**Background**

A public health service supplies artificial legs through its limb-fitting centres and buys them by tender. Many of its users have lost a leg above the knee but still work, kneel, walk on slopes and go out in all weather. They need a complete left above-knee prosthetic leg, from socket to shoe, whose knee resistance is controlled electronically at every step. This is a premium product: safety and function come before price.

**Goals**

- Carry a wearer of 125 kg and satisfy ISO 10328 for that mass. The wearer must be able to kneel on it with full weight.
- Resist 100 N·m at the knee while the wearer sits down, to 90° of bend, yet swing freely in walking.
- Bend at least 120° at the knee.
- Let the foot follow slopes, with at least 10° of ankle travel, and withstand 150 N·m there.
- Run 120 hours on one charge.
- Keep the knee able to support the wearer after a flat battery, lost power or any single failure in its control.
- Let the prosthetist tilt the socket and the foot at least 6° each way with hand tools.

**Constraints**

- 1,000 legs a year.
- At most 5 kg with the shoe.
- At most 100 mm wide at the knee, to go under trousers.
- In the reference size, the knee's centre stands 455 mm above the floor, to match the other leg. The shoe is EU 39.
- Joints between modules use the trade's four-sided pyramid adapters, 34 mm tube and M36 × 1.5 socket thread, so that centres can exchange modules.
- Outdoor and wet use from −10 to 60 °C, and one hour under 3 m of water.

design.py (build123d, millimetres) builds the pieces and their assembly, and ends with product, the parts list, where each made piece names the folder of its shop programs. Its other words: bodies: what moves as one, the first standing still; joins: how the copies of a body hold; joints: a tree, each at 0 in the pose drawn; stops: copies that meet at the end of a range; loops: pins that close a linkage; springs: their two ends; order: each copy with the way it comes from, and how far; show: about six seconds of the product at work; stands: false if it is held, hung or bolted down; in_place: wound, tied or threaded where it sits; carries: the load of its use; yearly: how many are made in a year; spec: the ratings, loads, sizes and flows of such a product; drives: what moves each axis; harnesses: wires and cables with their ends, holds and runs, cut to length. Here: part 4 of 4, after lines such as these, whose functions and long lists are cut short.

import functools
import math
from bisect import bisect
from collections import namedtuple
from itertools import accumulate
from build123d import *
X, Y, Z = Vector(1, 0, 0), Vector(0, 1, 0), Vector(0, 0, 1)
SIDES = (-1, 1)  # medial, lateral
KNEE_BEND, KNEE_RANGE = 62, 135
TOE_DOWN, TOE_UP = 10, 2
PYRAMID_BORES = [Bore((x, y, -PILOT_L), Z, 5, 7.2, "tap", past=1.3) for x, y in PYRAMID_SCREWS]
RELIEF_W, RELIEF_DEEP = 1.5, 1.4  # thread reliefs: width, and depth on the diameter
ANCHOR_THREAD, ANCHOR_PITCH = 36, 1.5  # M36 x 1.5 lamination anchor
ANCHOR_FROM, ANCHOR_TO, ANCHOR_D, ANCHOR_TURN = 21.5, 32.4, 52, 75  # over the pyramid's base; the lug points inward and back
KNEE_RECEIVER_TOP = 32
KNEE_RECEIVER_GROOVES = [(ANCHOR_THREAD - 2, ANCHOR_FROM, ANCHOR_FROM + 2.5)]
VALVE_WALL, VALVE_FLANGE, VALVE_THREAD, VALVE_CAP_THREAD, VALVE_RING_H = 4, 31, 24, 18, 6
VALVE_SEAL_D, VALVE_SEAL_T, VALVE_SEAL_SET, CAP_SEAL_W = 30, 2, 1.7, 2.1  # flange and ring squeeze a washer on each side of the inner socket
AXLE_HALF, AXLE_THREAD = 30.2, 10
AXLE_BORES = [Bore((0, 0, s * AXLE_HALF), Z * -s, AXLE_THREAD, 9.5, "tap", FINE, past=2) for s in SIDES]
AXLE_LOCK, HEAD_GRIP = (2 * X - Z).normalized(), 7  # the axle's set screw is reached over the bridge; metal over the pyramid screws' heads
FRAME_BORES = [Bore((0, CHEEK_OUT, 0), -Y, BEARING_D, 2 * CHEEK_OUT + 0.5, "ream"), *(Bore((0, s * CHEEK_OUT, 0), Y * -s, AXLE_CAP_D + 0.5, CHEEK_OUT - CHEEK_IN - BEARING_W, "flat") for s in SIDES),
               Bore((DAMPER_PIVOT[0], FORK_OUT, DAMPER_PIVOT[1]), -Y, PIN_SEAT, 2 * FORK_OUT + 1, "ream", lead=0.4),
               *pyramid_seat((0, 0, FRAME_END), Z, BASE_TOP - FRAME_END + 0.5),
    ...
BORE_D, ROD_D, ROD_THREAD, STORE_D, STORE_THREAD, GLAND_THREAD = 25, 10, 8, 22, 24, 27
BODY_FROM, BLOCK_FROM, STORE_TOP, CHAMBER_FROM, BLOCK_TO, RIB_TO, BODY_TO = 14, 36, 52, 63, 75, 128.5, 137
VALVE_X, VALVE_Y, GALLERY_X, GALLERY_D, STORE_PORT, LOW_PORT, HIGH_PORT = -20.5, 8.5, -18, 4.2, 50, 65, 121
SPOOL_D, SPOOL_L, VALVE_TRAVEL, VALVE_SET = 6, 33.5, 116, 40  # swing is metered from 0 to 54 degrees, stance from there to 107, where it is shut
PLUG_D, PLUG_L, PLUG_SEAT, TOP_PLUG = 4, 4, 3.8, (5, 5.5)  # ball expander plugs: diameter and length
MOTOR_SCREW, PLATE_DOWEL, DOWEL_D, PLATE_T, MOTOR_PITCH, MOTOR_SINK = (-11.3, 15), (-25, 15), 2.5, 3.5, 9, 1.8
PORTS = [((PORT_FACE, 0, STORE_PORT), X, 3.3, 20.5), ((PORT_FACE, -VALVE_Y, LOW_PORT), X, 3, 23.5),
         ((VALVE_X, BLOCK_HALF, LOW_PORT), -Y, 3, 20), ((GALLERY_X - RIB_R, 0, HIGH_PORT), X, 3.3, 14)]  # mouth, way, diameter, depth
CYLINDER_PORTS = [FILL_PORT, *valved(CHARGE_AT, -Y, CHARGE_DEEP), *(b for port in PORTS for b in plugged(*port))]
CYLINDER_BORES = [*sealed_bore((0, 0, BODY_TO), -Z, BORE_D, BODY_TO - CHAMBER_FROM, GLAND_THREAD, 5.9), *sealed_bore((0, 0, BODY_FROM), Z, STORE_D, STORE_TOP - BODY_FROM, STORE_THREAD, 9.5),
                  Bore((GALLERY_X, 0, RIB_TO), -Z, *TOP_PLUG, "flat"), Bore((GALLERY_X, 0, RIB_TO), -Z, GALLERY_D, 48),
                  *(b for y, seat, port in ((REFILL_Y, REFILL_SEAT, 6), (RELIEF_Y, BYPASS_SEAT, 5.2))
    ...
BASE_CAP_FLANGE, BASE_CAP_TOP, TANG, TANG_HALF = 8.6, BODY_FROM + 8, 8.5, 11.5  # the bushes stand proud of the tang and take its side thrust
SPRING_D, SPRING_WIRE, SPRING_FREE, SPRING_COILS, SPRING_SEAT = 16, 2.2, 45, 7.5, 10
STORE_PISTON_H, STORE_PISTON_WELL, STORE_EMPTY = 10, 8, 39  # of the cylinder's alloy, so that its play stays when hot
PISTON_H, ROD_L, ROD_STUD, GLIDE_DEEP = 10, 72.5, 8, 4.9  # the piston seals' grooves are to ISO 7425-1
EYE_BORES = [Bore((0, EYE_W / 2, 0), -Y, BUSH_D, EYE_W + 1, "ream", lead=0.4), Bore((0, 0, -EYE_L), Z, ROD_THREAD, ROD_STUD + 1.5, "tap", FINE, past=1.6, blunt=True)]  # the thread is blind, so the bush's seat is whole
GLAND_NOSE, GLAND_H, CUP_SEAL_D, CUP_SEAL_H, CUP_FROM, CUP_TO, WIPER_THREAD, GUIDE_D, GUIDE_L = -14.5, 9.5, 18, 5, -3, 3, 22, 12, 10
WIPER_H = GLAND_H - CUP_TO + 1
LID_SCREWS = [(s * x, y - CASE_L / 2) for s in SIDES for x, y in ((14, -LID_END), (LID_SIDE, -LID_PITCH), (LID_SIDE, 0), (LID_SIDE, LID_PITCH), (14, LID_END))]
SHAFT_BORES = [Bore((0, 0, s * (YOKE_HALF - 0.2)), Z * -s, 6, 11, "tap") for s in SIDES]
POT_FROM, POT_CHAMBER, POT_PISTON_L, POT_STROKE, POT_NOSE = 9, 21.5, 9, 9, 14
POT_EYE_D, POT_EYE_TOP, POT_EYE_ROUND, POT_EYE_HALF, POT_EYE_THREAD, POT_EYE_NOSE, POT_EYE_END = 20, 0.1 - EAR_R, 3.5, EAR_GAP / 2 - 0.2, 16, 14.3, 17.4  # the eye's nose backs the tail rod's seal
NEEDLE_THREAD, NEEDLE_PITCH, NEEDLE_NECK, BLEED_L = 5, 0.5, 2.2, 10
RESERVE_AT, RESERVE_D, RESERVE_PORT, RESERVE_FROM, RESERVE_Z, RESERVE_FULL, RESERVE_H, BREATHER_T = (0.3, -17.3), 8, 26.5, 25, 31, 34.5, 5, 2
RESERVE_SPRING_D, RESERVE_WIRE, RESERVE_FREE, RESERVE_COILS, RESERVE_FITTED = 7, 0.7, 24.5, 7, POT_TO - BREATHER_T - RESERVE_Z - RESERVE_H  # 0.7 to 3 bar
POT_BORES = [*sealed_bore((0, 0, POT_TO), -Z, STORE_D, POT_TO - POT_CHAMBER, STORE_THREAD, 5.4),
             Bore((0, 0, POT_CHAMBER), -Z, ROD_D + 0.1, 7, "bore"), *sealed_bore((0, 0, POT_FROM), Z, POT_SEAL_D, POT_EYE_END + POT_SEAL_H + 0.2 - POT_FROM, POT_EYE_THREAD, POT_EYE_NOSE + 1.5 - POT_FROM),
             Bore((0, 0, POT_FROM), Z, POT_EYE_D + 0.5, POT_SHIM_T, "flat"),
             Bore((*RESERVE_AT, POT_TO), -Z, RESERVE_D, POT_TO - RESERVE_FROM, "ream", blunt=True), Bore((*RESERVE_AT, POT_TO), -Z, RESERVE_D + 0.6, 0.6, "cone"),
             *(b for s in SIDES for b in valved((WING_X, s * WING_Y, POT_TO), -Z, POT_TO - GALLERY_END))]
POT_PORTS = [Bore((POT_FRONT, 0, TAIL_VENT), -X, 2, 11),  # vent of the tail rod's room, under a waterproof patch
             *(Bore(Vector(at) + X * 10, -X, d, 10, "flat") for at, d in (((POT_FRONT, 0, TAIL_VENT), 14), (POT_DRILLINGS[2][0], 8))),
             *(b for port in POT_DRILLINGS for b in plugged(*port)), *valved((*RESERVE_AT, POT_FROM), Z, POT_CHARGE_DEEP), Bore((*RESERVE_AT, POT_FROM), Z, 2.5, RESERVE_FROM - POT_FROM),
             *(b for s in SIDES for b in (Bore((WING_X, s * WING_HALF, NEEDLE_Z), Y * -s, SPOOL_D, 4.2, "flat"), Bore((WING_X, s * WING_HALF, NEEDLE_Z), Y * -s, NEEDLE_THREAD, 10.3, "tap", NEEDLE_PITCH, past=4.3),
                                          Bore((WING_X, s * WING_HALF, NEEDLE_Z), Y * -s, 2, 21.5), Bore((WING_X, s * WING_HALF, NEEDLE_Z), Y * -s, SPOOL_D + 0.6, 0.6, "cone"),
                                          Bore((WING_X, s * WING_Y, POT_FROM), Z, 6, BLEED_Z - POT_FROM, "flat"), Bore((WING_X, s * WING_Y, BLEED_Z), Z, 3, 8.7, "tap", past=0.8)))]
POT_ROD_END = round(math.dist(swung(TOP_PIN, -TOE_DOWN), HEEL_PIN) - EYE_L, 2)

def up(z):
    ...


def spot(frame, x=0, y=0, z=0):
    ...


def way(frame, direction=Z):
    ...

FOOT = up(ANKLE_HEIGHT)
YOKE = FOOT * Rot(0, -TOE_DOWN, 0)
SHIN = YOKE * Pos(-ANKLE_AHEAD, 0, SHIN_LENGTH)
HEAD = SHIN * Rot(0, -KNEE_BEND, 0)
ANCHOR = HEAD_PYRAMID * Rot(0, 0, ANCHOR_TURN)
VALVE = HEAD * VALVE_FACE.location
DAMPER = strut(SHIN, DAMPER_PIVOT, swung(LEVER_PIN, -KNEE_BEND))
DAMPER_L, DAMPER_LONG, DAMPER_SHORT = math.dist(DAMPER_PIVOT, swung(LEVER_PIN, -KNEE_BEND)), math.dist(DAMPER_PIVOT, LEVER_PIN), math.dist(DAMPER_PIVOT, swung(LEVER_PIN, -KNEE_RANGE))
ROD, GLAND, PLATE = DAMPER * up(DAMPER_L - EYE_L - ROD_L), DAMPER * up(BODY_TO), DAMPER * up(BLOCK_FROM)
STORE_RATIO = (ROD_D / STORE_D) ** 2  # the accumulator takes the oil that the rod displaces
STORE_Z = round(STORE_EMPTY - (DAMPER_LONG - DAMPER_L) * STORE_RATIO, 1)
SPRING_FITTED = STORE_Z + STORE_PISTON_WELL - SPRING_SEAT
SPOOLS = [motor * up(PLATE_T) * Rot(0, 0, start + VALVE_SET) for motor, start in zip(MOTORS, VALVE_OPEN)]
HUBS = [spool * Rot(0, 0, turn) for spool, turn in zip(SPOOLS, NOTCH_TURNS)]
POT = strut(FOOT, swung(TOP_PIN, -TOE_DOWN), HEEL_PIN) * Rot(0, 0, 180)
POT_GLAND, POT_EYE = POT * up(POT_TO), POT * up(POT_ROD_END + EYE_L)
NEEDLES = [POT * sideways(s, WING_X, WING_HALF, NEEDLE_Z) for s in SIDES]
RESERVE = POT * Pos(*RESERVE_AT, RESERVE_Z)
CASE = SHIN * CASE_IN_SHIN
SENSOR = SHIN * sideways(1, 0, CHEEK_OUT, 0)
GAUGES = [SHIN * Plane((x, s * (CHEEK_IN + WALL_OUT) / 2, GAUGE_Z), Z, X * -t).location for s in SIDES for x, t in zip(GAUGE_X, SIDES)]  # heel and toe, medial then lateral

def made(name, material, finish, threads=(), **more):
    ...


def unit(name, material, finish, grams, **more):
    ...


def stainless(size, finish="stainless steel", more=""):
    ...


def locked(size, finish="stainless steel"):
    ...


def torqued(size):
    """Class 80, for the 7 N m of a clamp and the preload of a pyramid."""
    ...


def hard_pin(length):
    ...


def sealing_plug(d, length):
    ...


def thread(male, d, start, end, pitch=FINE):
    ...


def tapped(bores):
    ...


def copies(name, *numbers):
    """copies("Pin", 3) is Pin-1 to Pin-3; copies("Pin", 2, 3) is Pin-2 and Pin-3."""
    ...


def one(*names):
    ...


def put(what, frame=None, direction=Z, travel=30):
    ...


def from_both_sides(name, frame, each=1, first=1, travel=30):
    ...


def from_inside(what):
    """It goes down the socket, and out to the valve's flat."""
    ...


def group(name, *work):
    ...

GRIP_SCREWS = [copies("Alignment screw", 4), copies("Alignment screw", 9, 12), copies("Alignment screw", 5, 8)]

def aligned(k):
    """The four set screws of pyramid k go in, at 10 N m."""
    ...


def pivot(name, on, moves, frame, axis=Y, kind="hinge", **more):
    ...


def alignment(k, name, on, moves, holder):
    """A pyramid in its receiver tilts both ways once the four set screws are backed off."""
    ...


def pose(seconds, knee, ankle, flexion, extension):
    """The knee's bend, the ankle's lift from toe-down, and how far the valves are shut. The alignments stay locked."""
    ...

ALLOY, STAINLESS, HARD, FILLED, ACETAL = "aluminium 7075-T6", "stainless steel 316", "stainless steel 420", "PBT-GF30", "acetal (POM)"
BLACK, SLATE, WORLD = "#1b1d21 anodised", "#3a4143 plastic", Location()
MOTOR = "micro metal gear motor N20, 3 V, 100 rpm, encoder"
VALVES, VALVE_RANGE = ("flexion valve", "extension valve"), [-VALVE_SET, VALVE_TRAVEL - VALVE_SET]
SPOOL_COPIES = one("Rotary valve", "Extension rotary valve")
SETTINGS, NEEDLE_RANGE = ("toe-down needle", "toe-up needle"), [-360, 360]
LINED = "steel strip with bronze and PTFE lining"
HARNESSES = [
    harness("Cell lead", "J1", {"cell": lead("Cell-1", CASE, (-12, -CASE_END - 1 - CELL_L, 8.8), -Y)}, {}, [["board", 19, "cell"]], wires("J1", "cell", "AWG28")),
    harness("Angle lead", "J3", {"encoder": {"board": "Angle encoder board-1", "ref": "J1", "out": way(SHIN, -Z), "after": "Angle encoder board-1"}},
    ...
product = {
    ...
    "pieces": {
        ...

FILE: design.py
        **made("Valve seat", ACETAL, "white plastic", [thread(True, VALVE_THREAD, RELIEF_W - VALVE_WALL, VALVE_RING_H), thread(False, VALVE_CAP_THREAD, RELIEF_W - VALVE_WALL, VALVE_RING_H - CAP_SEAL_W)]),
        **made("Valve ring", ACETAL, "#bdbdb4 plastic", [thread(False, VALVE_THREAD, 0, VALVE_RING_H - 0.5)]),
        **made("Valve cap", ACETAL, "white plastic", [thread(True, VALVE_CAP_THREAD, -8, -CAP_SEAL_W)]), **made("Valve disc", "silicone", "white rubber"),
        **made("Valve seal", "silicone", "white rubber"), **made("Distal cup", "aluminium A356", "aluminium"),
        **made("Socket anchor", HARD, "stainless steel", [thread(False, ANCHOR_THREAD, ANCHOR_FROM, ANCHOR_TO, ANCHOR_PITCH)]),
        **made("Knee receiver", ALLOY, BLACK, [thread(True, ANCHOR_THREAD, KNEE_RECEIVER_GROOVES[0][2], KNEE_RECEIVER_TOP, ANCHOR_PITCH)]),
        **made("Pyramid", HARD, "stainless steel", tapped(PYRAMID_BORES)),
        **made("Knee head", ALLOY, BLACK), **made("Knee axle", HARD, "stainless steel", tapped(AXLE_BORES)),
        **made("Axle cap", ALLOY, BLACK, [thread(True, AXLE_THREAD, -8, -RELIEF_W)]), **made("Knee cap", "ASA", SLATE),
        **made("Frame", ALLOY, BLACK, tapped(FRAME_BORES)), **made("Extension bumper", "TPU", "black rubber"), **made("Flexion stop", "TPU", "black rubber"),
        **made("Knee cylinder", ALLOY, "aluminium", tapped(CYLINDER_BORES + CYLINDER_PORTS)), **made("Base cap", ALLOY, "aluminium", [thread(True, STORE_THREAD, BODY_FROM + RELIEF_W, BASE_CAP_TOP)]),
        **made("Accumulator piston", ALLOY, "aluminium"), **made("Accumulator spring", "spring steel", "zinc steel"),  # oil-tempered SiCr valve spring wire
        **made("Valve hub", STAINLESS, "stainless steel"), **made("Bypass plug", ALLOY, "aluminium"), **made("Kneeling plate", "stainless spring steel 301", "stainless steel"),
        **made("Knee piston", "phosphor bronze", "bronze", [thread(False, ROD_THREAD, 0, PISTON_H)]),
        **made("Piston rod", HARD, "chrome", [thread(True, ROD_THREAD, 0.5 - PISTON_H, -RELIEF_W), thread(True, ROD_THREAD, ROD_L + RELIEF_W, ROD_L + ROD_STUD)]),
        **made("Rod eye", STAINLESS, "stainless steel", tapped(EYE_BORES)),
        **made("Knee gland", ALLOY, "aluminium", [thread(True, GLAND_THREAD, -5.5, -RELIEF_W), thread(False, WIPER_THREAD, CUP_TO + RELIEF_W, GLAND_H)]),
        **made("Wiper nut", ALLOY, "aluminium", [thread(True, WIPER_THREAD, 0, WIPER_H)]),
        **made("Rotary valve", HARD, "stainless steel"), **made("Extension rotary valve", HARD, "stainless steel"), **made("Clocking shim", STAINLESS, "stainless steel"),
        **made("Lead grommet", "rubber EPDM", "black rubber"), **made("Loom grommet", "rubber EPDM", "black rubber"), **made("Motor plate", ALLOY, "aluminium"), **made("Motor housing", FILLED, "black plastic"),
        **made("Electronics case", FILLED, "black plastic"), **made("Case lid", FILLED, "black plastic"), **made("Case gasket", "foam", "grey rubber"),  # closed-cell silicone sponge
        **made("Main board", "FR4", "green plastic"), **made("Angle encoder board", "FR4", "green plastic"),
        **made("Sensor cap", FILLED, "black plastic"), **made("Coil bracket", FILLED, "black plastic"),
        **made("Front shell", "ASA", SLATE), **made("Medial shell", "ASA", SLATE), **made("Lateral shell", "ASA", SLATE),
        **made("Kneeling pad", "rubber EPDM", "#2b3031 rubber"), **made("Pad bar", "ASA", "#1b1f20 plastic"),
        **made("Medial strip", "ASA", "#c4c3be plastic"), **made("Lateral strip", "ASA", "#c4c3be plastic"),
        **made("Tube clamp", HARD, "stainless steel"), **made("Foot receiver", ALLOY, "aluminium"),
        **made("Ankle yoke", ALLOY, BLACK), **made("Yellow band", "ABS", "#e0d018 plastic"),
        **made("Ankle shaft", HARD, "stainless steel", tapped(SHAFT_BORES)), **made("Ankle cap", ALLOY, BLACK, [thread(True, 6, -9, -RELIEF_W)]),
        **made("Ankle cylinder", ALLOY, BLACK, tapped(POT_BORES + POT_PORTS)), **made("Damper eye", ALLOY, "aluminium", [thread(True, POT_EYE_THREAD, POT_FROM + RELIEF_W, POT_EYE_NOSE)]),
        **made("Eye shim", STAINLESS, "stainless steel"),
        **made("Ankle piston", HARD, "chrome", [thread(True, ROD_THREAD, POT_ROD_END + RELIEF_W, POT_ROD_END + ROD_STUD)]),
        **made("Ankle gland", ALLOY, BLACK, [thread(True, STORE_THREAD, -5, -RELIEF_W)]), **made("Needle", STAINLESS, "stainless steel", [thread(True, NEEDLE_THREAD, -8.9, -4.6, NEEDLE_PITCH)]),
        **made("Reserve piston", ACETAL, "white plastic"), **made("Reserve spring", "stainless steel 304", "stainless steel"),
        **made("Foot mount", ALLOY, BLACK), **made("Toe spring", "alloy steel 42CrMo4", "zinc steel"), **made("Heel spring", ALLOY, BLACK),
        **made("Heel wedge", "rubber EPDM", "black rubber"), **made("Foot shell", "silicone", "#c8895a rubber"),
        "Shoe": unit("canvas sneaker, left, EU 39", "fabric and rubber", "white fabric", 340),
        "Sock": unit("knitted foot sock, size 25", "fabric", "black fabric", 15, flexible=True),
        "Sole bolt": stainless("ISO10642 M6x18"), "Sole nut": stainless("ISO10511 M6x1"), "Mount bolt": locked("ISO4762 M8x20"), "Pinch screw": torqued("ISO4762 M5x18"), "Anchor screw": stainless("ISO10642 M4x16", more=", nylon patch"),
        "Yoke screw": torqued("ISO4762 M5x18"), "Frame screw": torqued("ISO4762 M5x12"), "Head screw": torqued("ISO4762 M5x10"), "Plate dowel": stainless("ISO2338 2.5x6"),
        "Alignment screw": locked("ISO4026 M8x16"), "Lock screw": locked("ISO4026 M4x4"), "Valve set screw": locked("ISO4026 M2x3"),
        "Port plug": sealing_plug(PLUG_D, PLUG_L), "Top plug": sealing_plug(*TOP_PLUG), **{name: stainless("ISO4026 M6x5", more=", hydraulic thread sealant") for name in ("Gallery plug", "Charge plug")},
        "Fill plug": stainless("ISO7380 M4x5", more=", self-sealing head"), "Bleed screw": stainless("ISO7380 M3x10", more=", self-sealing head"),
        "Motor screw": locked("ISO4762 M1.6x3"), "Valve stop screw": locked("ISO4762 M1.6x5"), "Housing screw": locked("ISO4762 M3x10"),
        "Case screw": locked("ISO7380 M3x10"), **{name: locked("ISO7380 M3x8") for name in ("Sensor screw", "Bracket screw")},
        "Cover screw": stainless("ISO7380 M3x8", more=", nylon patch"),  # a liquid lock would crack the ASA shell
        "Recess screw": stainless("ISO7380 M3x8", "black stainless steel", ", nylon patch"), "Side screw": stainless("ISO7380 M3x16", "black stainless steel", ", nylon patch"),
        "Lid screw": stainless("TAPPING 2.2x6.5"), "Disc screw": stainless("TAPPING 2.2x6.5"), "Board screw": stainless("TAPPING 2.2x6.5"), "Insert": {"bought": "INSERT M3x4"},
        "Heel pin": hard_pin(36), "Damper pin": hard_pin(40), "Base pin": hard_pin(50),
        "Knee bush": unit("flanged composite bush 15 x 17 x 9, flange 23", LINED, "tin-plated steel", 4.6),
        "Encoder magnet": {"bought": "MAGNET 6x2.5 diametric, epoxy coated"}, "Charger magnet": {"bought": "MAGNET 6x4 axial, epoxy coated"},
        "Ankle bush": unit("flanged composite bush 12 x 14 x 12, flange 20", LINED, "tin-plated steel", 4.9), "Pin bush": unit("plain bush 8 x 10 x 12, filled PEEK, 150 MPa, bore E10 when fitted", "PEEK plastic", "black plastic", 0.5),
        "Guide bush": unit("wrapped composite bush 10 x 12 x 10", LINED, "tin-plated steel", 2.6), "Ankle guide bush": unit("wrapped composite bush 10 x 12 x 8", LINED, "tin-plated steel", 2.1),
        "Ankle rod seal": unit("hydraulic rod seal 10 x 14 x 3, polyurethane u-cup, 400 bar", "polyurethane rubber", "blue", 0.24), "Reserve seal": {"bought": "ORING 6x1"},
        **{f"{name} piston seal": unit(f"hydraulic piston seal {d} x {d - GLIDE_DEEP:g} x 2.2, PTFE faced, 400 bar", "rubber NBR and PTFE", "brown", 0.5) for name, d in (("Knee", BORE_D), ("Ankle", STORE_D))},
        "Breather": unit("sintered stainless filter disc 8 x 2", "stainless steel", "stainless steel", 0.55), "Sensor potting": unit("epoxy potting compound", "epoxy resin", "black plastic", 1.5),
        "Large bore seal": {"bought": "ORING 21x2"}, "Small bore seal": {"bought": "ORING 18x2"}, "Rod ring": {"bought": "ORING 9.8x1.5"},
        "Stem seal": {"bought": "ORING 4x1"}, "Rod seal": unit("hydraulic rod seal 10 x 18 x 5, polyurethane u-cup, 400 bar", "polyurethane rubber", "blue", 0.84),
        **{name: unit("ball check valve cartridge 5 x 7, 280 bar", "stainless steel", "stainless steel", 0.6) for name in ("Check valve", "Charge valve")},
        "Relief valve": unit("relief valve cartridge 6.5 x 9, 280 bar, opens at 150 bar", "stainless steel", "stainless steel", 1.4),
        "Plug seal": {"bought": "ORING 5x1"}, "Thrust washer": unit("thrust washer 3 x 5.5 x 0.5, PTFE-filled PEEK", "PEEK plastic", "black plastic", 0.012),
        "Oil thermistor": unit("NTC thermistor probe 2.4 x 6, 100 kOhm, with leads", "epoxy resin", "black plastic", 0.05),
        "Bypass valve": unit("ball check valve cartridge 6.5 x 9, 280 bar, 4 l/min at 2 bar", "stainless steel", "stainless steel", 1.3),
        "Refill valve": unit("ball check valve cartridge 8 x 10, 280 bar, 6 l/min at 2 bar", "stainless steel", "stainless steel", 2.2),
        "Valve motor": unit(MOTOR, "steel", "zinc steel", 10.5, threads=[{"male": False, "d": 1.6, "pitch": 0.35, "from": [s * MOTOR_PITCH / 2, 0, 0], "to": [s * MOTOR_PITCH / 2, 0, -2]} for s in SIDES]),
        "Motor shaft": unit(MOTOR, "steel", "steel", 0.7),
        "Cell": unit("lithium pouch cell 103450, 3.7 V, 2 Ah, with protection board and thermistor", "cell in aluminium foil", "aluminium", 35),
        "Cap seal": {"bought": "ORING 16x1.5"},
        "Vent patch": unit("self-adhesive waterproof acoustic vent, 8 mm", "porous PTFE fabric", "white fabric", 0.02),
        "Charging coil": unit("potted inductive receiver coil 20 mm, 12 uH, on ferrite", "copper", "copper", 2),
        "Strain gauge": unit("sealed foil strain gauge, tee rosette half bridge 5 kOhm, matched to aluminium", "polyimide", "#b8742a plastic", 0.1),
    },
    "bodies": {
        "foot": [*one("Shoe", "Foot shell", "Sock", "Heel spring", "Heel wedge", "Toe spring", "Foot mount", "Heel pin")],
        "ankle": [*one("Ankle yoke", "Ankle shaft", "Damper pin", "Yellow band", "Pyramid"), *copies("Ankle cap", 2), *copies("Yoke screw", 4)],
        "ankle damper": [*one("Ankle cylinder", "Damper eye", "Eye shim", "Ankle gland", "Ankle guide bush", "Small bore seal", "Rod ring", "Reserve spring", "Breather", "Charge valve", "Charge plug"), "Pin bush-3", "Vent patch-2", *copies("Port plug", 5, 7),
                         *(c for name in ("Ankle rod seal", "Check valve", "Bleed screw", "Gallery plug") for c in copies(name, 2))],
        "ankle rod": one("Ankle piston", "Rod eye", "Pin bush", "Ankle piston seal"), "oil reserve": one("Reserve piston", "Reserve seal"),
        "toe-down needle": ["Needle-1", "Stem seal-1"], "toe-up needle": ["Needle-2", "Stem seal-2"],
        "pylon": one("Foot receiver", "Tube clamp", "Pinch screw"),
        "shin": [*one("Frame", "Flexion stop", "Base pin", "Electronics case", "Case gasket", "Case lid", "Vent patch", "Cell", "Main board", "Sensor cap", "Angle encoder board", "Coil bracket", "Charging coil", "Charger magnet",
                      "Front shell", "Medial shell", "Lateral shell", "Kneeling pad", "Pad bar", "Medial strip", "Lateral strip", "Extension bumper", "Sensor potting", "Kneeling plate", "Loom grommet"), "Pyramid-2",
                 *(c for name in ("Knee bush", "Sensor screw", "Bracket screw", "Recess screw", "Side screw") for c in copies(name, 2)),
                 *(c for name in ("Board screw", "Insert", "Case screw", "Frame screw", "Strain gauge", "Lead grommet") for c in copies(name, 4)), *copies("Lid screw", len(LID_SCREWS)), *copies("Cover screw", 6)],
        "knee head": [*one("Knee head", "Knee cap", "Knee axle", "Encoder magnet", "Lock screw"), "Pyramid-3", "Damper pin-2", *copies("Axle cap", 2), *copies("Head screw", 4)],
        "knee damper": [*one("Knee cylinder", "Base cap", "Accumulator spring", "Knee gland", "Guide bush", "Rod seal", "Wiper nut", "Fill plug", "Top plug", "Bypass plug", "Motor plate", "Motor housing"),
                        "Rod ring-2", *copies("Pin bush", 4, 5), *copies("Port plug", 4), *one("Large bore seal", "Refill valve", "Relief valve", "Bypass valve", "Plug seal", "Clocking shim", "Oil thermistor"), "Charge valve-2", "Charge plug-2",
                        *(c for name in ("Motor screw", "Valve stop screw", "Valve motor", "Housing screw", "Plate dowel", "Thrust washer") for c in copies(name, 2))],
        "knee rod": [*one("Piston rod", "Knee piston", "Knee piston seal"), "Rod eye-2", "Pin bush-2"],
        "accumulator": ["Accumulator piston-1", "Small bore seal-2"],
        **{name: [SPOOL_COPIES[k - 1], f"Valve hub-{k}", f"Valve set screw-{k}", f"Motor shaft-{k}", f"Stem seal-{k + 2}"] for k, name in enumerate(VALVES, 1)},
        "thigh": [*one("Knee receiver", "Socket anchor", "Distal cup", "Socket shell", "Inner socket"),
                  *one("Valve seat", "Valve ring", "Valve cap", "Cap seal", "Valve disc", "Disc screw"), *copies("Valve seal", 2), "Pinch screw-2", *copies("Anchor screw", 4)],
        **{f"alignment screw {k}": [copy] for k, copy in enumerate(sum(GRIP_SCREWS, []), 1)},
    },
    "joins": [
        *([a, b, "press"] for a, b in (("Ankle bush-1", "Foot mount-1"), ("Ankle bush-2", "Foot mount-1"), ("Heel pin-1", "Foot mount-1"), ("Damper pin-1", "Ankle yoke-1"), ("Base pin-1", "Frame-1"),
                                      ("Pin bush-1", "Rod eye-1"), ("Pin bush-2", "Rod eye-2"), ("Pin bush-3", "Damper eye-1"), ("Pin bush-4", "Base cap-1"), ("Pin bush-5", "Base cap-1"),
                                      ("Guide bush-1", "Knee gland-1"), ("Rod seal-1", "Knee gland-1"), ("Knee bush-1", "Frame-1"), ("Knee bush-2", "Frame-1"), ("Damper pin-2", "Knee head-1"), ("Ankle guide bush-1", "Ankle gland-1"))),
        *([insert, "Electronics case-1", "press"] for insert in copies("Insert", 4)),  # knurled, and melted in
        *([a, b, "glue"] for a, b in (("Yellow band-1", "Ankle yoke-1"), ("Knee cap-1", "Knee head-1"), ("Encoder magnet-1", "Axle cap-2"), ("Heel wedge-1", "Toe spring-1"), ("Vent patch-1", "Case lid-1"),
                                     ("Angle encoder board-1", "Sensor cap-1"), ("Charging coil-1", "Coil bracket-1"), ("Kneeling pad-1", "Front shell-1"), ("Pad bar-1", "Front shell-1"),
                                     ("Medial strip-1", "Medial shell-1"), ("Lateral strip-1", "Lateral shell-1"), ("Sensor potting-1", "Sensor cap-1"), ("Vent patch-2", "Ankle cylinder-1"))),
        *([part, "Knee cylinder-1", "press"] for part in (*copies("Port plug", 4), *copies("Plate dowel", 2), *one("Top plug", "Bypass valve", "Refill valve", "Relief valve"), "Charge valve-2")),
        *([part, "Ankle cylinder-1", "press"] for part in (*copies("Port plug", 5, 7), *copies("Check valve", 2), "Charge valve-1", "Breather-1")),
        *([part, "Electronics case-1", "press"] for part in copies("Lead grommet", 4)),
        ["Motor plate-1", "Knee cylinder-1", "glue"], ["Motor housing-1", "Motor plate-1", "glue"],  # flange sealant keeps the motors dry
        # Thread lock
        *([a, b, "glue"] for a, b in (("Rod eye-1", "Ankle piston-1"), ("Rod eye-2", "Piston rod-1"),
                                     ("Knee piston-1", "Piston rod-1"), ("Base cap-1", "Knee cylinder-1"), ("Knee gland-1", "Knee cylinder-1"), ("Wiper nut-1", "Knee gland-1"),
                                     ("Ankle gland-1", "Ankle cylinder-1"), ("Damper eye-1", "Ankle cylinder-1"), *((cap, "Knee axle-1") for cap in copies("Axle cap", 2)), *((cap, "Ankle shaft-1") for cap in copies("Ankle cap", 2)))),
        *([part, "Frame-1", "glue"] for part in ("Extension bumper-1", "Flexion stop-1", *copies("Strain gauge", 4))),
        ["Charger magnet-1", "Coil bracket-1", "glue"], ["Oil thermistor-1", "Motor plate-1", "glue"], ["Kneeling plate-1", "Front shell-1", "glue"], ["Distal cup-1", "Socket shell-1", "glue"],
        ["Cell-1", "Electronics case-1", "glue"],  # pull-tab foam tape: the cell unplugs and lifts out
        ["Tube clamp-1", "Foot receiver-1", "clamp"], ["Socket anchor-1", "Knee receiver-1", "clamp"],
    ],
    "joints": [
        pivot("ankle", "foot", "ankle", FOOT, range=[0, TOE_DOWN + TOE_UP], holds_by="load"),  # oil brakes it until the piston meets its stop
        pivot("ankle damper swing", "ankle", "ankle damper", POT),
        pivot("ankle stroke", "ankle damper", "ankle rod", POT_GLAND, Z, "slide", range=[0, POT_STROKE]),
        *(pivot(name, "ankle damper", name, place, Z, "screw", pitch=NEEDLE_PITCH, range=NEEDLE_RANGE) for name, place in zip(SETTINGS, NEEDLES)),
        pivot("oil reserve", "ankle damper", "oil reserve", RESERVE, Z, "slide", range=[RESERVE_FROM - RESERVE_Z, RESERVE_FULL - RESERVE_Z], holds_by="load"),  # it floats between oil and spring
        *alignment(0, "foot alignment", "ankle", "pylon", "pylon"),
        *alignment(1, "shin alignment", "pylon", "shin", "pylon"),
        pivot("knee", "shin", "knee head", SHIN, -Y, range=[-KNEE_BEND, KNEE_RANGE - KNEE_BEND], holds_by="load"),  # oil behind the flexion valve holds it
        pivot("knee damper swing", "shin", "knee damper", DAMPER),
        pivot("knee stroke", "knee damper", "knee rod", GLAND, Z, "slide", range=[DAMPER_SHORT - DAMPER_L, DAMPER_LONG - DAMPER_L]),
        pivot("accumulator", "knee damper", "accumulator", DAMPER * up(STORE_Z), Z, "slide", range=[(DAMPER_SHORT - DAMPER_L) * STORE_RATIO, STORE_EMPTY - STORE_Z], holds_by="load"),  # oil ties it to the rod
        *(pivot(name, "knee damper", name, place, Z, range=VALVE_RANGE) for name, place in zip(VALVES, SPOOLS)),
        *alignment(2, "socket alignment", "knee head", "thigh", "thigh"),
    ],
    "loops": [{"between": ["ankle rod", "foot"], "at": spot(POT_EYE), "axis": list(Y)}, {"between": ["knee rod", "knee head"], "at": spot(DAMPER, z=DAMPER_L), "axis": list(Y)}],

    "stops": [{"joint": "knee", "at": -KNEE_BEND, "between": ["Knee head-1", "Extension bumper-1"]}, {"joint": "knee", "at": KNEE_RANGE - KNEE_BEND, "between": ["Knee head-1", "Flexion stop-1"]},
              {"joint": "ankle", "at": 0, "between": ["Ankle piston-1", "Ankle cylinder-1"]}, {"joint": "ankle", "at": TOE_DOWN + TOE_UP, "between": ["Ankle piston-1", "Ankle gland-1"]},
              *({"joint": name, "at": end, "between": [f"Valve hub-{k}", f"Valve stop screw-{k}"]} for k, name in enumerate(VALVES, 1) for end in VALVE_RANGE),
              *({"joint": name, "at": end, "between": [f"Needle-{k}", stop]} for k, name in enumerate(SETTINGS, 1) for end, stop in zip(NEEDLE_RANGE, ("Ankle cylinder-1", f"Bleed screw-{k}")))],
    "springs": [{"copy": "Accumulator spring-1", "from": ["knee damper", spot(DAMPER, z=SPRING_SEAT)], "to": ["accumulator", spot(DAMPER, z=SPRING_SEAT + SPRING_FITTED)]},
                {"copy": "Reserve spring-1", "from": ["ankle damper", spot(RESERVE, z=RESERVE_H + RESERVE_FITTED)], "to": ["oil reserve", spot(RESERVE, z=RESERVE_H)]}],
    # The controller moves only the two valves; the wearer's hip moves knee and ankle, and the oil brakes them.
    "drives": [{"joint": name, "by": [f"Valve motor-{k}", f"Motor shaft-{k}"], "rated": 0.03, "peak": 0.075, "speed": 600} for k, name in enumerate(VALVES, 1)],
    # Rails. VBAT: 3.7 V from the cell by the cell lead, 0.9 A at most, cut by the cell's protection board. +3V3: 0.6 A regulator U5. Charging: 0.25 A from the coil lead through Qi receiver U6, which stops the sender when the cell is full or hot.
    # Flexion and extension valve motors: bridges U2 and U7 on VBAT (rated 1.8 A, pulsed to 0.4 A each); their encoders: processor inputs, powered through switch Q2 only while they turn; all in the motor loom.
    # So is the oil thermistor, on a processor input: the valve settings follow the oil's viscosity, and the beeper warns at 70 C.
    # Knee angle encoder: I2C, angle lead. Strain bridges: amplifier U3, gauge leads. Inertial sensor, beeper and vibration motor sit on the main board.
    # There is no brake, fan or stop button: the firmware, which is no part of this design, must drive the valves to the safe, stiff setting on a low cell and after a watchdog reset.
    # If the cell drops out, reserve capacitor C18 gives 0.13 C, three times what shutting the flexion valve and sounding the beeper take.
    "harnesses": HARNESSES,
    "order": [
        group("ankle gland", put("Ankle gland-1"), put("Ankle rod seal-2", POT, -Z), put("Ankle guide bush-1", POT, -Z), put("Rod ring-1", POT), put("Small bore seal-1", POT, -Z)),
        group("ankle piston", put("Ankle piston-1"), put("Ankle piston seal-1", POT, -Z)), group("reserve", put("Reserve piston-1"), put("Reserve seal-1", POT)),
        *(group(f"needle {k}", put(f"Needle-{k}"), put(f"Stem seal-{k}", place)) for k, place in enumerate(NEEDLES, 1)),
        *(group(f"eye {k}", put(f"Rod eye-{k}"), put(f"Pin bush-{k}", WORLD, Y)) for k in (1, 2)),
        group("damper eye", put("Damper eye-1"), put("Pin bush-3", POT, Y)),
        group("ankle damper", put("Ankle cylinder-1"), put("Ankle rod seal-1", POT, -Z), put("Eye shim-1", POT, -Z), put("@damper eye", POT, -Z), put("Port plug-7", POT, X), put("Vent patch-2", POT, X),
              put(copies("Check valve", 2), POT), put(copies("Gallery plug", 2), POT), put("Charge valve-1", POT, -Z), put("@reserve", POT), put("Reserve spring-1", POT), put("Breather-1", POT),
              put("@ankle piston", POT, travel=50), put("@ankle gland", POT), put("@eye 1", POT), put("@needle 1", NEEDLES[0]), put("@needle 2", NEEDLES[1]),
              *from_both_sides("Port plug", POT, first=5), put(copies("Bleed screw", 2), POT, -Z), put("Charge plug-1", POT, -Z)),  # filled before the bleed screws go in, and charged before the plug
        group("yoke", put("Ankle yoke-1"), put("Pyramid-1", YOKE), put(copies("Yoke screw", 4), YOKE, -Z), put("@ankle damper", POT, -X + Z * 0.3, 50), put("Damper pin-1", YOKE, Y, 50), put("Yellow band-1", YOKE)),
        *(group(f"valve {k}", put(SPOOL_COPIES[k - 1]), put(f"Stem seal-{k + 2}", DAMPER)) for k in (1, 2)),
        group("valve drive", put("Motor plate-1"), *(put([f"Valve motor-{k}", f"Motor shaft-{k}"], DAMPER, -Z) for k in (1, 2)), put([*copies("Motor screw", 2), *copies("Valve stop screw", 2)], DAMPER),
              put("Oil thermistor-1", DAMPER, -Z, 40), *(step for k, hub in enumerate(HUBS, 1) for step in (put(f"Thrust washer-{k}", hub), put(f"Valve hub-{k}", hub), put(f"Valve set screw-{k}", hub, X, 4)))),
        group("bypass plug", put("Bypass plug-1"), put("Plug seal-1", DAMPER)),
        group("knee gland", put("Knee gland-1"), put("Guide bush-1", DAMPER, -Z), put("Large bore seal-1", DAMPER, -Z), put("Rod seal-1", DAMPER), put("Wiper nut-1", DAMPER), put("Rod ring-2", DAMPER)),
        group("knee piston", put("Piston rod-1"), put("Knee piston-1", DAMPER, -Z), put("Knee piston seal-1", DAMPER, -Z)),
        group("accumulator", put("Accumulator piston-1"), put("Small bore seal-2", DAMPER)),
        group("knee damper", put("Knee cylinder-1"), put(one("Refill valve", "Relief valve"), DAMPER, travel=85), put("Bypass valve-1", DAMPER, -Z, 55), put("Top plug-1", DAMPER), put("Charge valve-2", DAMPER, Y),
              *(put(f"Port plug-{k}", DAMPER, -inward) for k, (_, inward, _, _) in enumerate(PORTS, 1)), put(copies("Plate dowel", 2), DAMPER, -Z),
              put("@accumulator", DAMPER, -Z, 70), put("Accumulator spring-1", DAMPER, -Z, 60), put("Clocking shim-1", DAMPER, -Z, 50), put("Base cap-1", DAMPER, -Z, 50), *from_both_sides("Pin bush", DAMPER, first=4),
              *(put(part, DAMPER, -Z, 50) for part in ("@bypass plug", "@valve 1", "@valve 2")),
              put("@valve drive", DAMPER, -Z, 80), put("Motor housing-1", DAMPER, -Z, 50), put(copies("Housing screw", 2), DAMPER, -Z, 50),
              put("@knee piston", DAMPER, travel=60), put("@knee gland", DAMPER, travel=60), put("@eye 2", DAMPER),
              put("Fill plug-1", DAMPER, Y), put("Charge plug-2", DAMPER, Y)),  # filled before the first plug goes in, and charged before the second
        group("knee head", put("Knee head-1"), put("Pyramid-3", HEAD), put(copies("Head screw", 4), HEAD, -Z, 40),
              put("@knee damper", DAMPER, -Z), put("Damper pin-2", SHIN, Y, 50)),
        group("case", put("Electronics case-1"), *from_both_sides("Insert", SHIN, 2), put("Main board-1", CASE), put(copies("Board screw", 4), CASE), put("Cell-1", CASE),
              put([*copies("Lead grommet", 4), "Loom grommet-1"], CASE)),
        group("front shell", put("Front shell-1"), put("Kneeling plate-1", SHIN, -X)),
        group("sensor", put("Sensor cap-1"), put("Angle encoder board-1", SENSOR)),
        group("knee", put("Frame-1"), put("Pyramid-2", SHIN, -Z), put(copies("Frame screw", 4), SHIN), *(put(f"Knee bush-{k}", SHIN, Y * -s, 12) for k, s in enumerate(SIDES, 1)),
              put("Extension bumper-1", SHIN), put("Flexion stop-1", SHIN, -X), *({"put": [f"Strain gauge-{k + 1}"], "path": [way(place, 4 * Z), way(SHIN, 20 * SIDES[k // 2] * Y)]} for k, place in enumerate(GAUGES)),
              put("@knee head", SHIN, -X, 80), put("Base pin-1", SHIN, Y, 60), put("Knee axle-1", SHIN, Y, 70), put("Lock screw-1", HEAD, AXLE_LOCK),
              *from_both_sides("Axle cap", SHIN), put("Encoder magnet-1", SHIN, Y),
              put("@case", CASE), *from_both_sides("Case screw", SHIN, 2), put("@sensor", SENSOR), put(copies("Sensor screw", 2), SENSOR),
              put("Coil bracket-1", SHIN, -X), put(copies("Bracket screw", 2), SHIN, -X), put("Charger magnet-1", SHIN, -X), put("Charging coil-1", SHIN, -X),
              {"put": ["Sensor potting-1"], "in_place": "poured"}, put("Case gasket-1", CASE), put("Case lid-1", CASE), put(copies("Lid screw", len(LID_SCREWS)), CASE), put("Vent patch-1", CASE),
              put("Knee cap-1", HEAD, X - Z * 0.6, 45), put("Knee receiver-1", HEAD), *aligned(2),
              put("@front shell", SHIN, X, 45), *from_both_sides("Cover screw", SHIN, 2), put("Kneeling pad-1", SHIN, X), put("Pad bar-1", SHIN, X),
              put("Medial shell-1", SHIN, -Y, 50), put("Lateral shell-1", SHIN, Y, 50), *from_both_sides("Recess screw", SHIN), *from_both_sides("Side screw", SHIN),
              put(copies("Cover screw", 5, 6), SHIN, -Z), put(one("Medial strip", "Lateral strip"), SHIN, Z - X)),
        group("valve cap", put("Valve cap-1"), put("Cap seal-1", VALVE, -Z), put("Valve disc-1", VALVE), put("Disc screw-1", VALVE)),
        group("valve seat", put("Valve seat-1"), put("Valve seal-2", VALVE)),
        group("socket", put("Socket shell-1"), put("Distal cup-1", HEAD, travel=280), put("Socket anchor-1", HEAD, -Z), put(copies("Anchor screw", 4), HEAD, travel=280),
              from_inside("Valve seal-1"), put("Inner socket-1", HEAD, travel=300), from_inside("@valve seat"), put("Valve ring-1", VALVE), put("@valve cap", VALVE)),
        put("Foot mount-1"), *from_both_sides("Ankle bush", WORLD), put("Toe spring-1", WORLD, -Z), put(copies("Mount bolt", 2), WORLD, -Z),
        put("Heel wedge-1", WORLD, -Z), put("Heel spring-1", WORLD, -Z), put(copies("Sole bolt", 2), WORLD, -Z), put(copies("Sole nut", 2), WORLD),
        put("@yoke", WORLD, travel=60), put("Ankle shaft-1", WORLD, Y, 60), *from_both_sides("Ankle cap", WORLD), put("Heel pin-1", WORLD, Y, 50),
        *({"put": [what], "in_place": "opened"} for what in one("Sock", "Foot shell", "Shoe")),  # each is stretched or unlaced, and pulled on
        put("Foot receiver-1", YOKE), *aligned(0), put("Tube clamp-1", YOKE), put("Pinch screw-1", SHIN, Y),
        put("@knee", SHIN), *aligned(1), put("@socket", HEAD), put("Pinch screw-2", ANCHOR, Y),
    ],
    "show": [pose(0.7, 80, 11.5, 45, 0),
             pose(1.3, 0, 10, 112, 0),
             pose(0.6, 15, 0.5, 90, 0),
             pose(0.6, 2, 11.5, 20, 0),
             pose(0.6, 65, 11.5, 35, 10),
             pose(0.6, 0, 10, 90, 48),
             pose(1.3, 100, 2, 88, 0),
             pose(0.7, KNEE_BEND, 0, VALVE_SET, VALVE_SET)],
    "carries": [{"on": ["Socket shell-1"], "newtons": 1226, "way": list((FOOT.position - Vector(spot(HEAD, z=180))).normalized())}],  # a wearer of 125 kg, on the line from socket to foot
    "stands": False,  # it is worn
    "spec": {"grams": 4250, "volts": 3.7, "watts": 0.06, "run_hours": 120, "ip": 68, "use": "outdoor, wet", "celsius": [-10, 60],  # mass: an estimate of 3.9 kg for the leg, and the shoe
             "loads": [{"in": "Knee cylinder-1", "bar": 125}, {"in": "Ankle cylinder-1", "bar": 120}, {"in": "Electronics case-1", "bar": 0.3}],  # 100 N m at the knee, 150 at the ankle; 3 m of water
             "flows": [{"of": "hydraulic oil", "bar": 125, "in": spot(DAMPER, 9, 0, z), "out": spot(DAMPER, 6, 0, STORE_TOP - 2), "open": {valve: -VALVE_SET}, "shut": {valve: VALVE_TRAVEL - VALVE_SET}, "bore": 1.2}
                       for valve, z in (("flexion valve", CHAMBER_FROM + 4), ("extension valve", HIGH_PORT - 4))]},
}
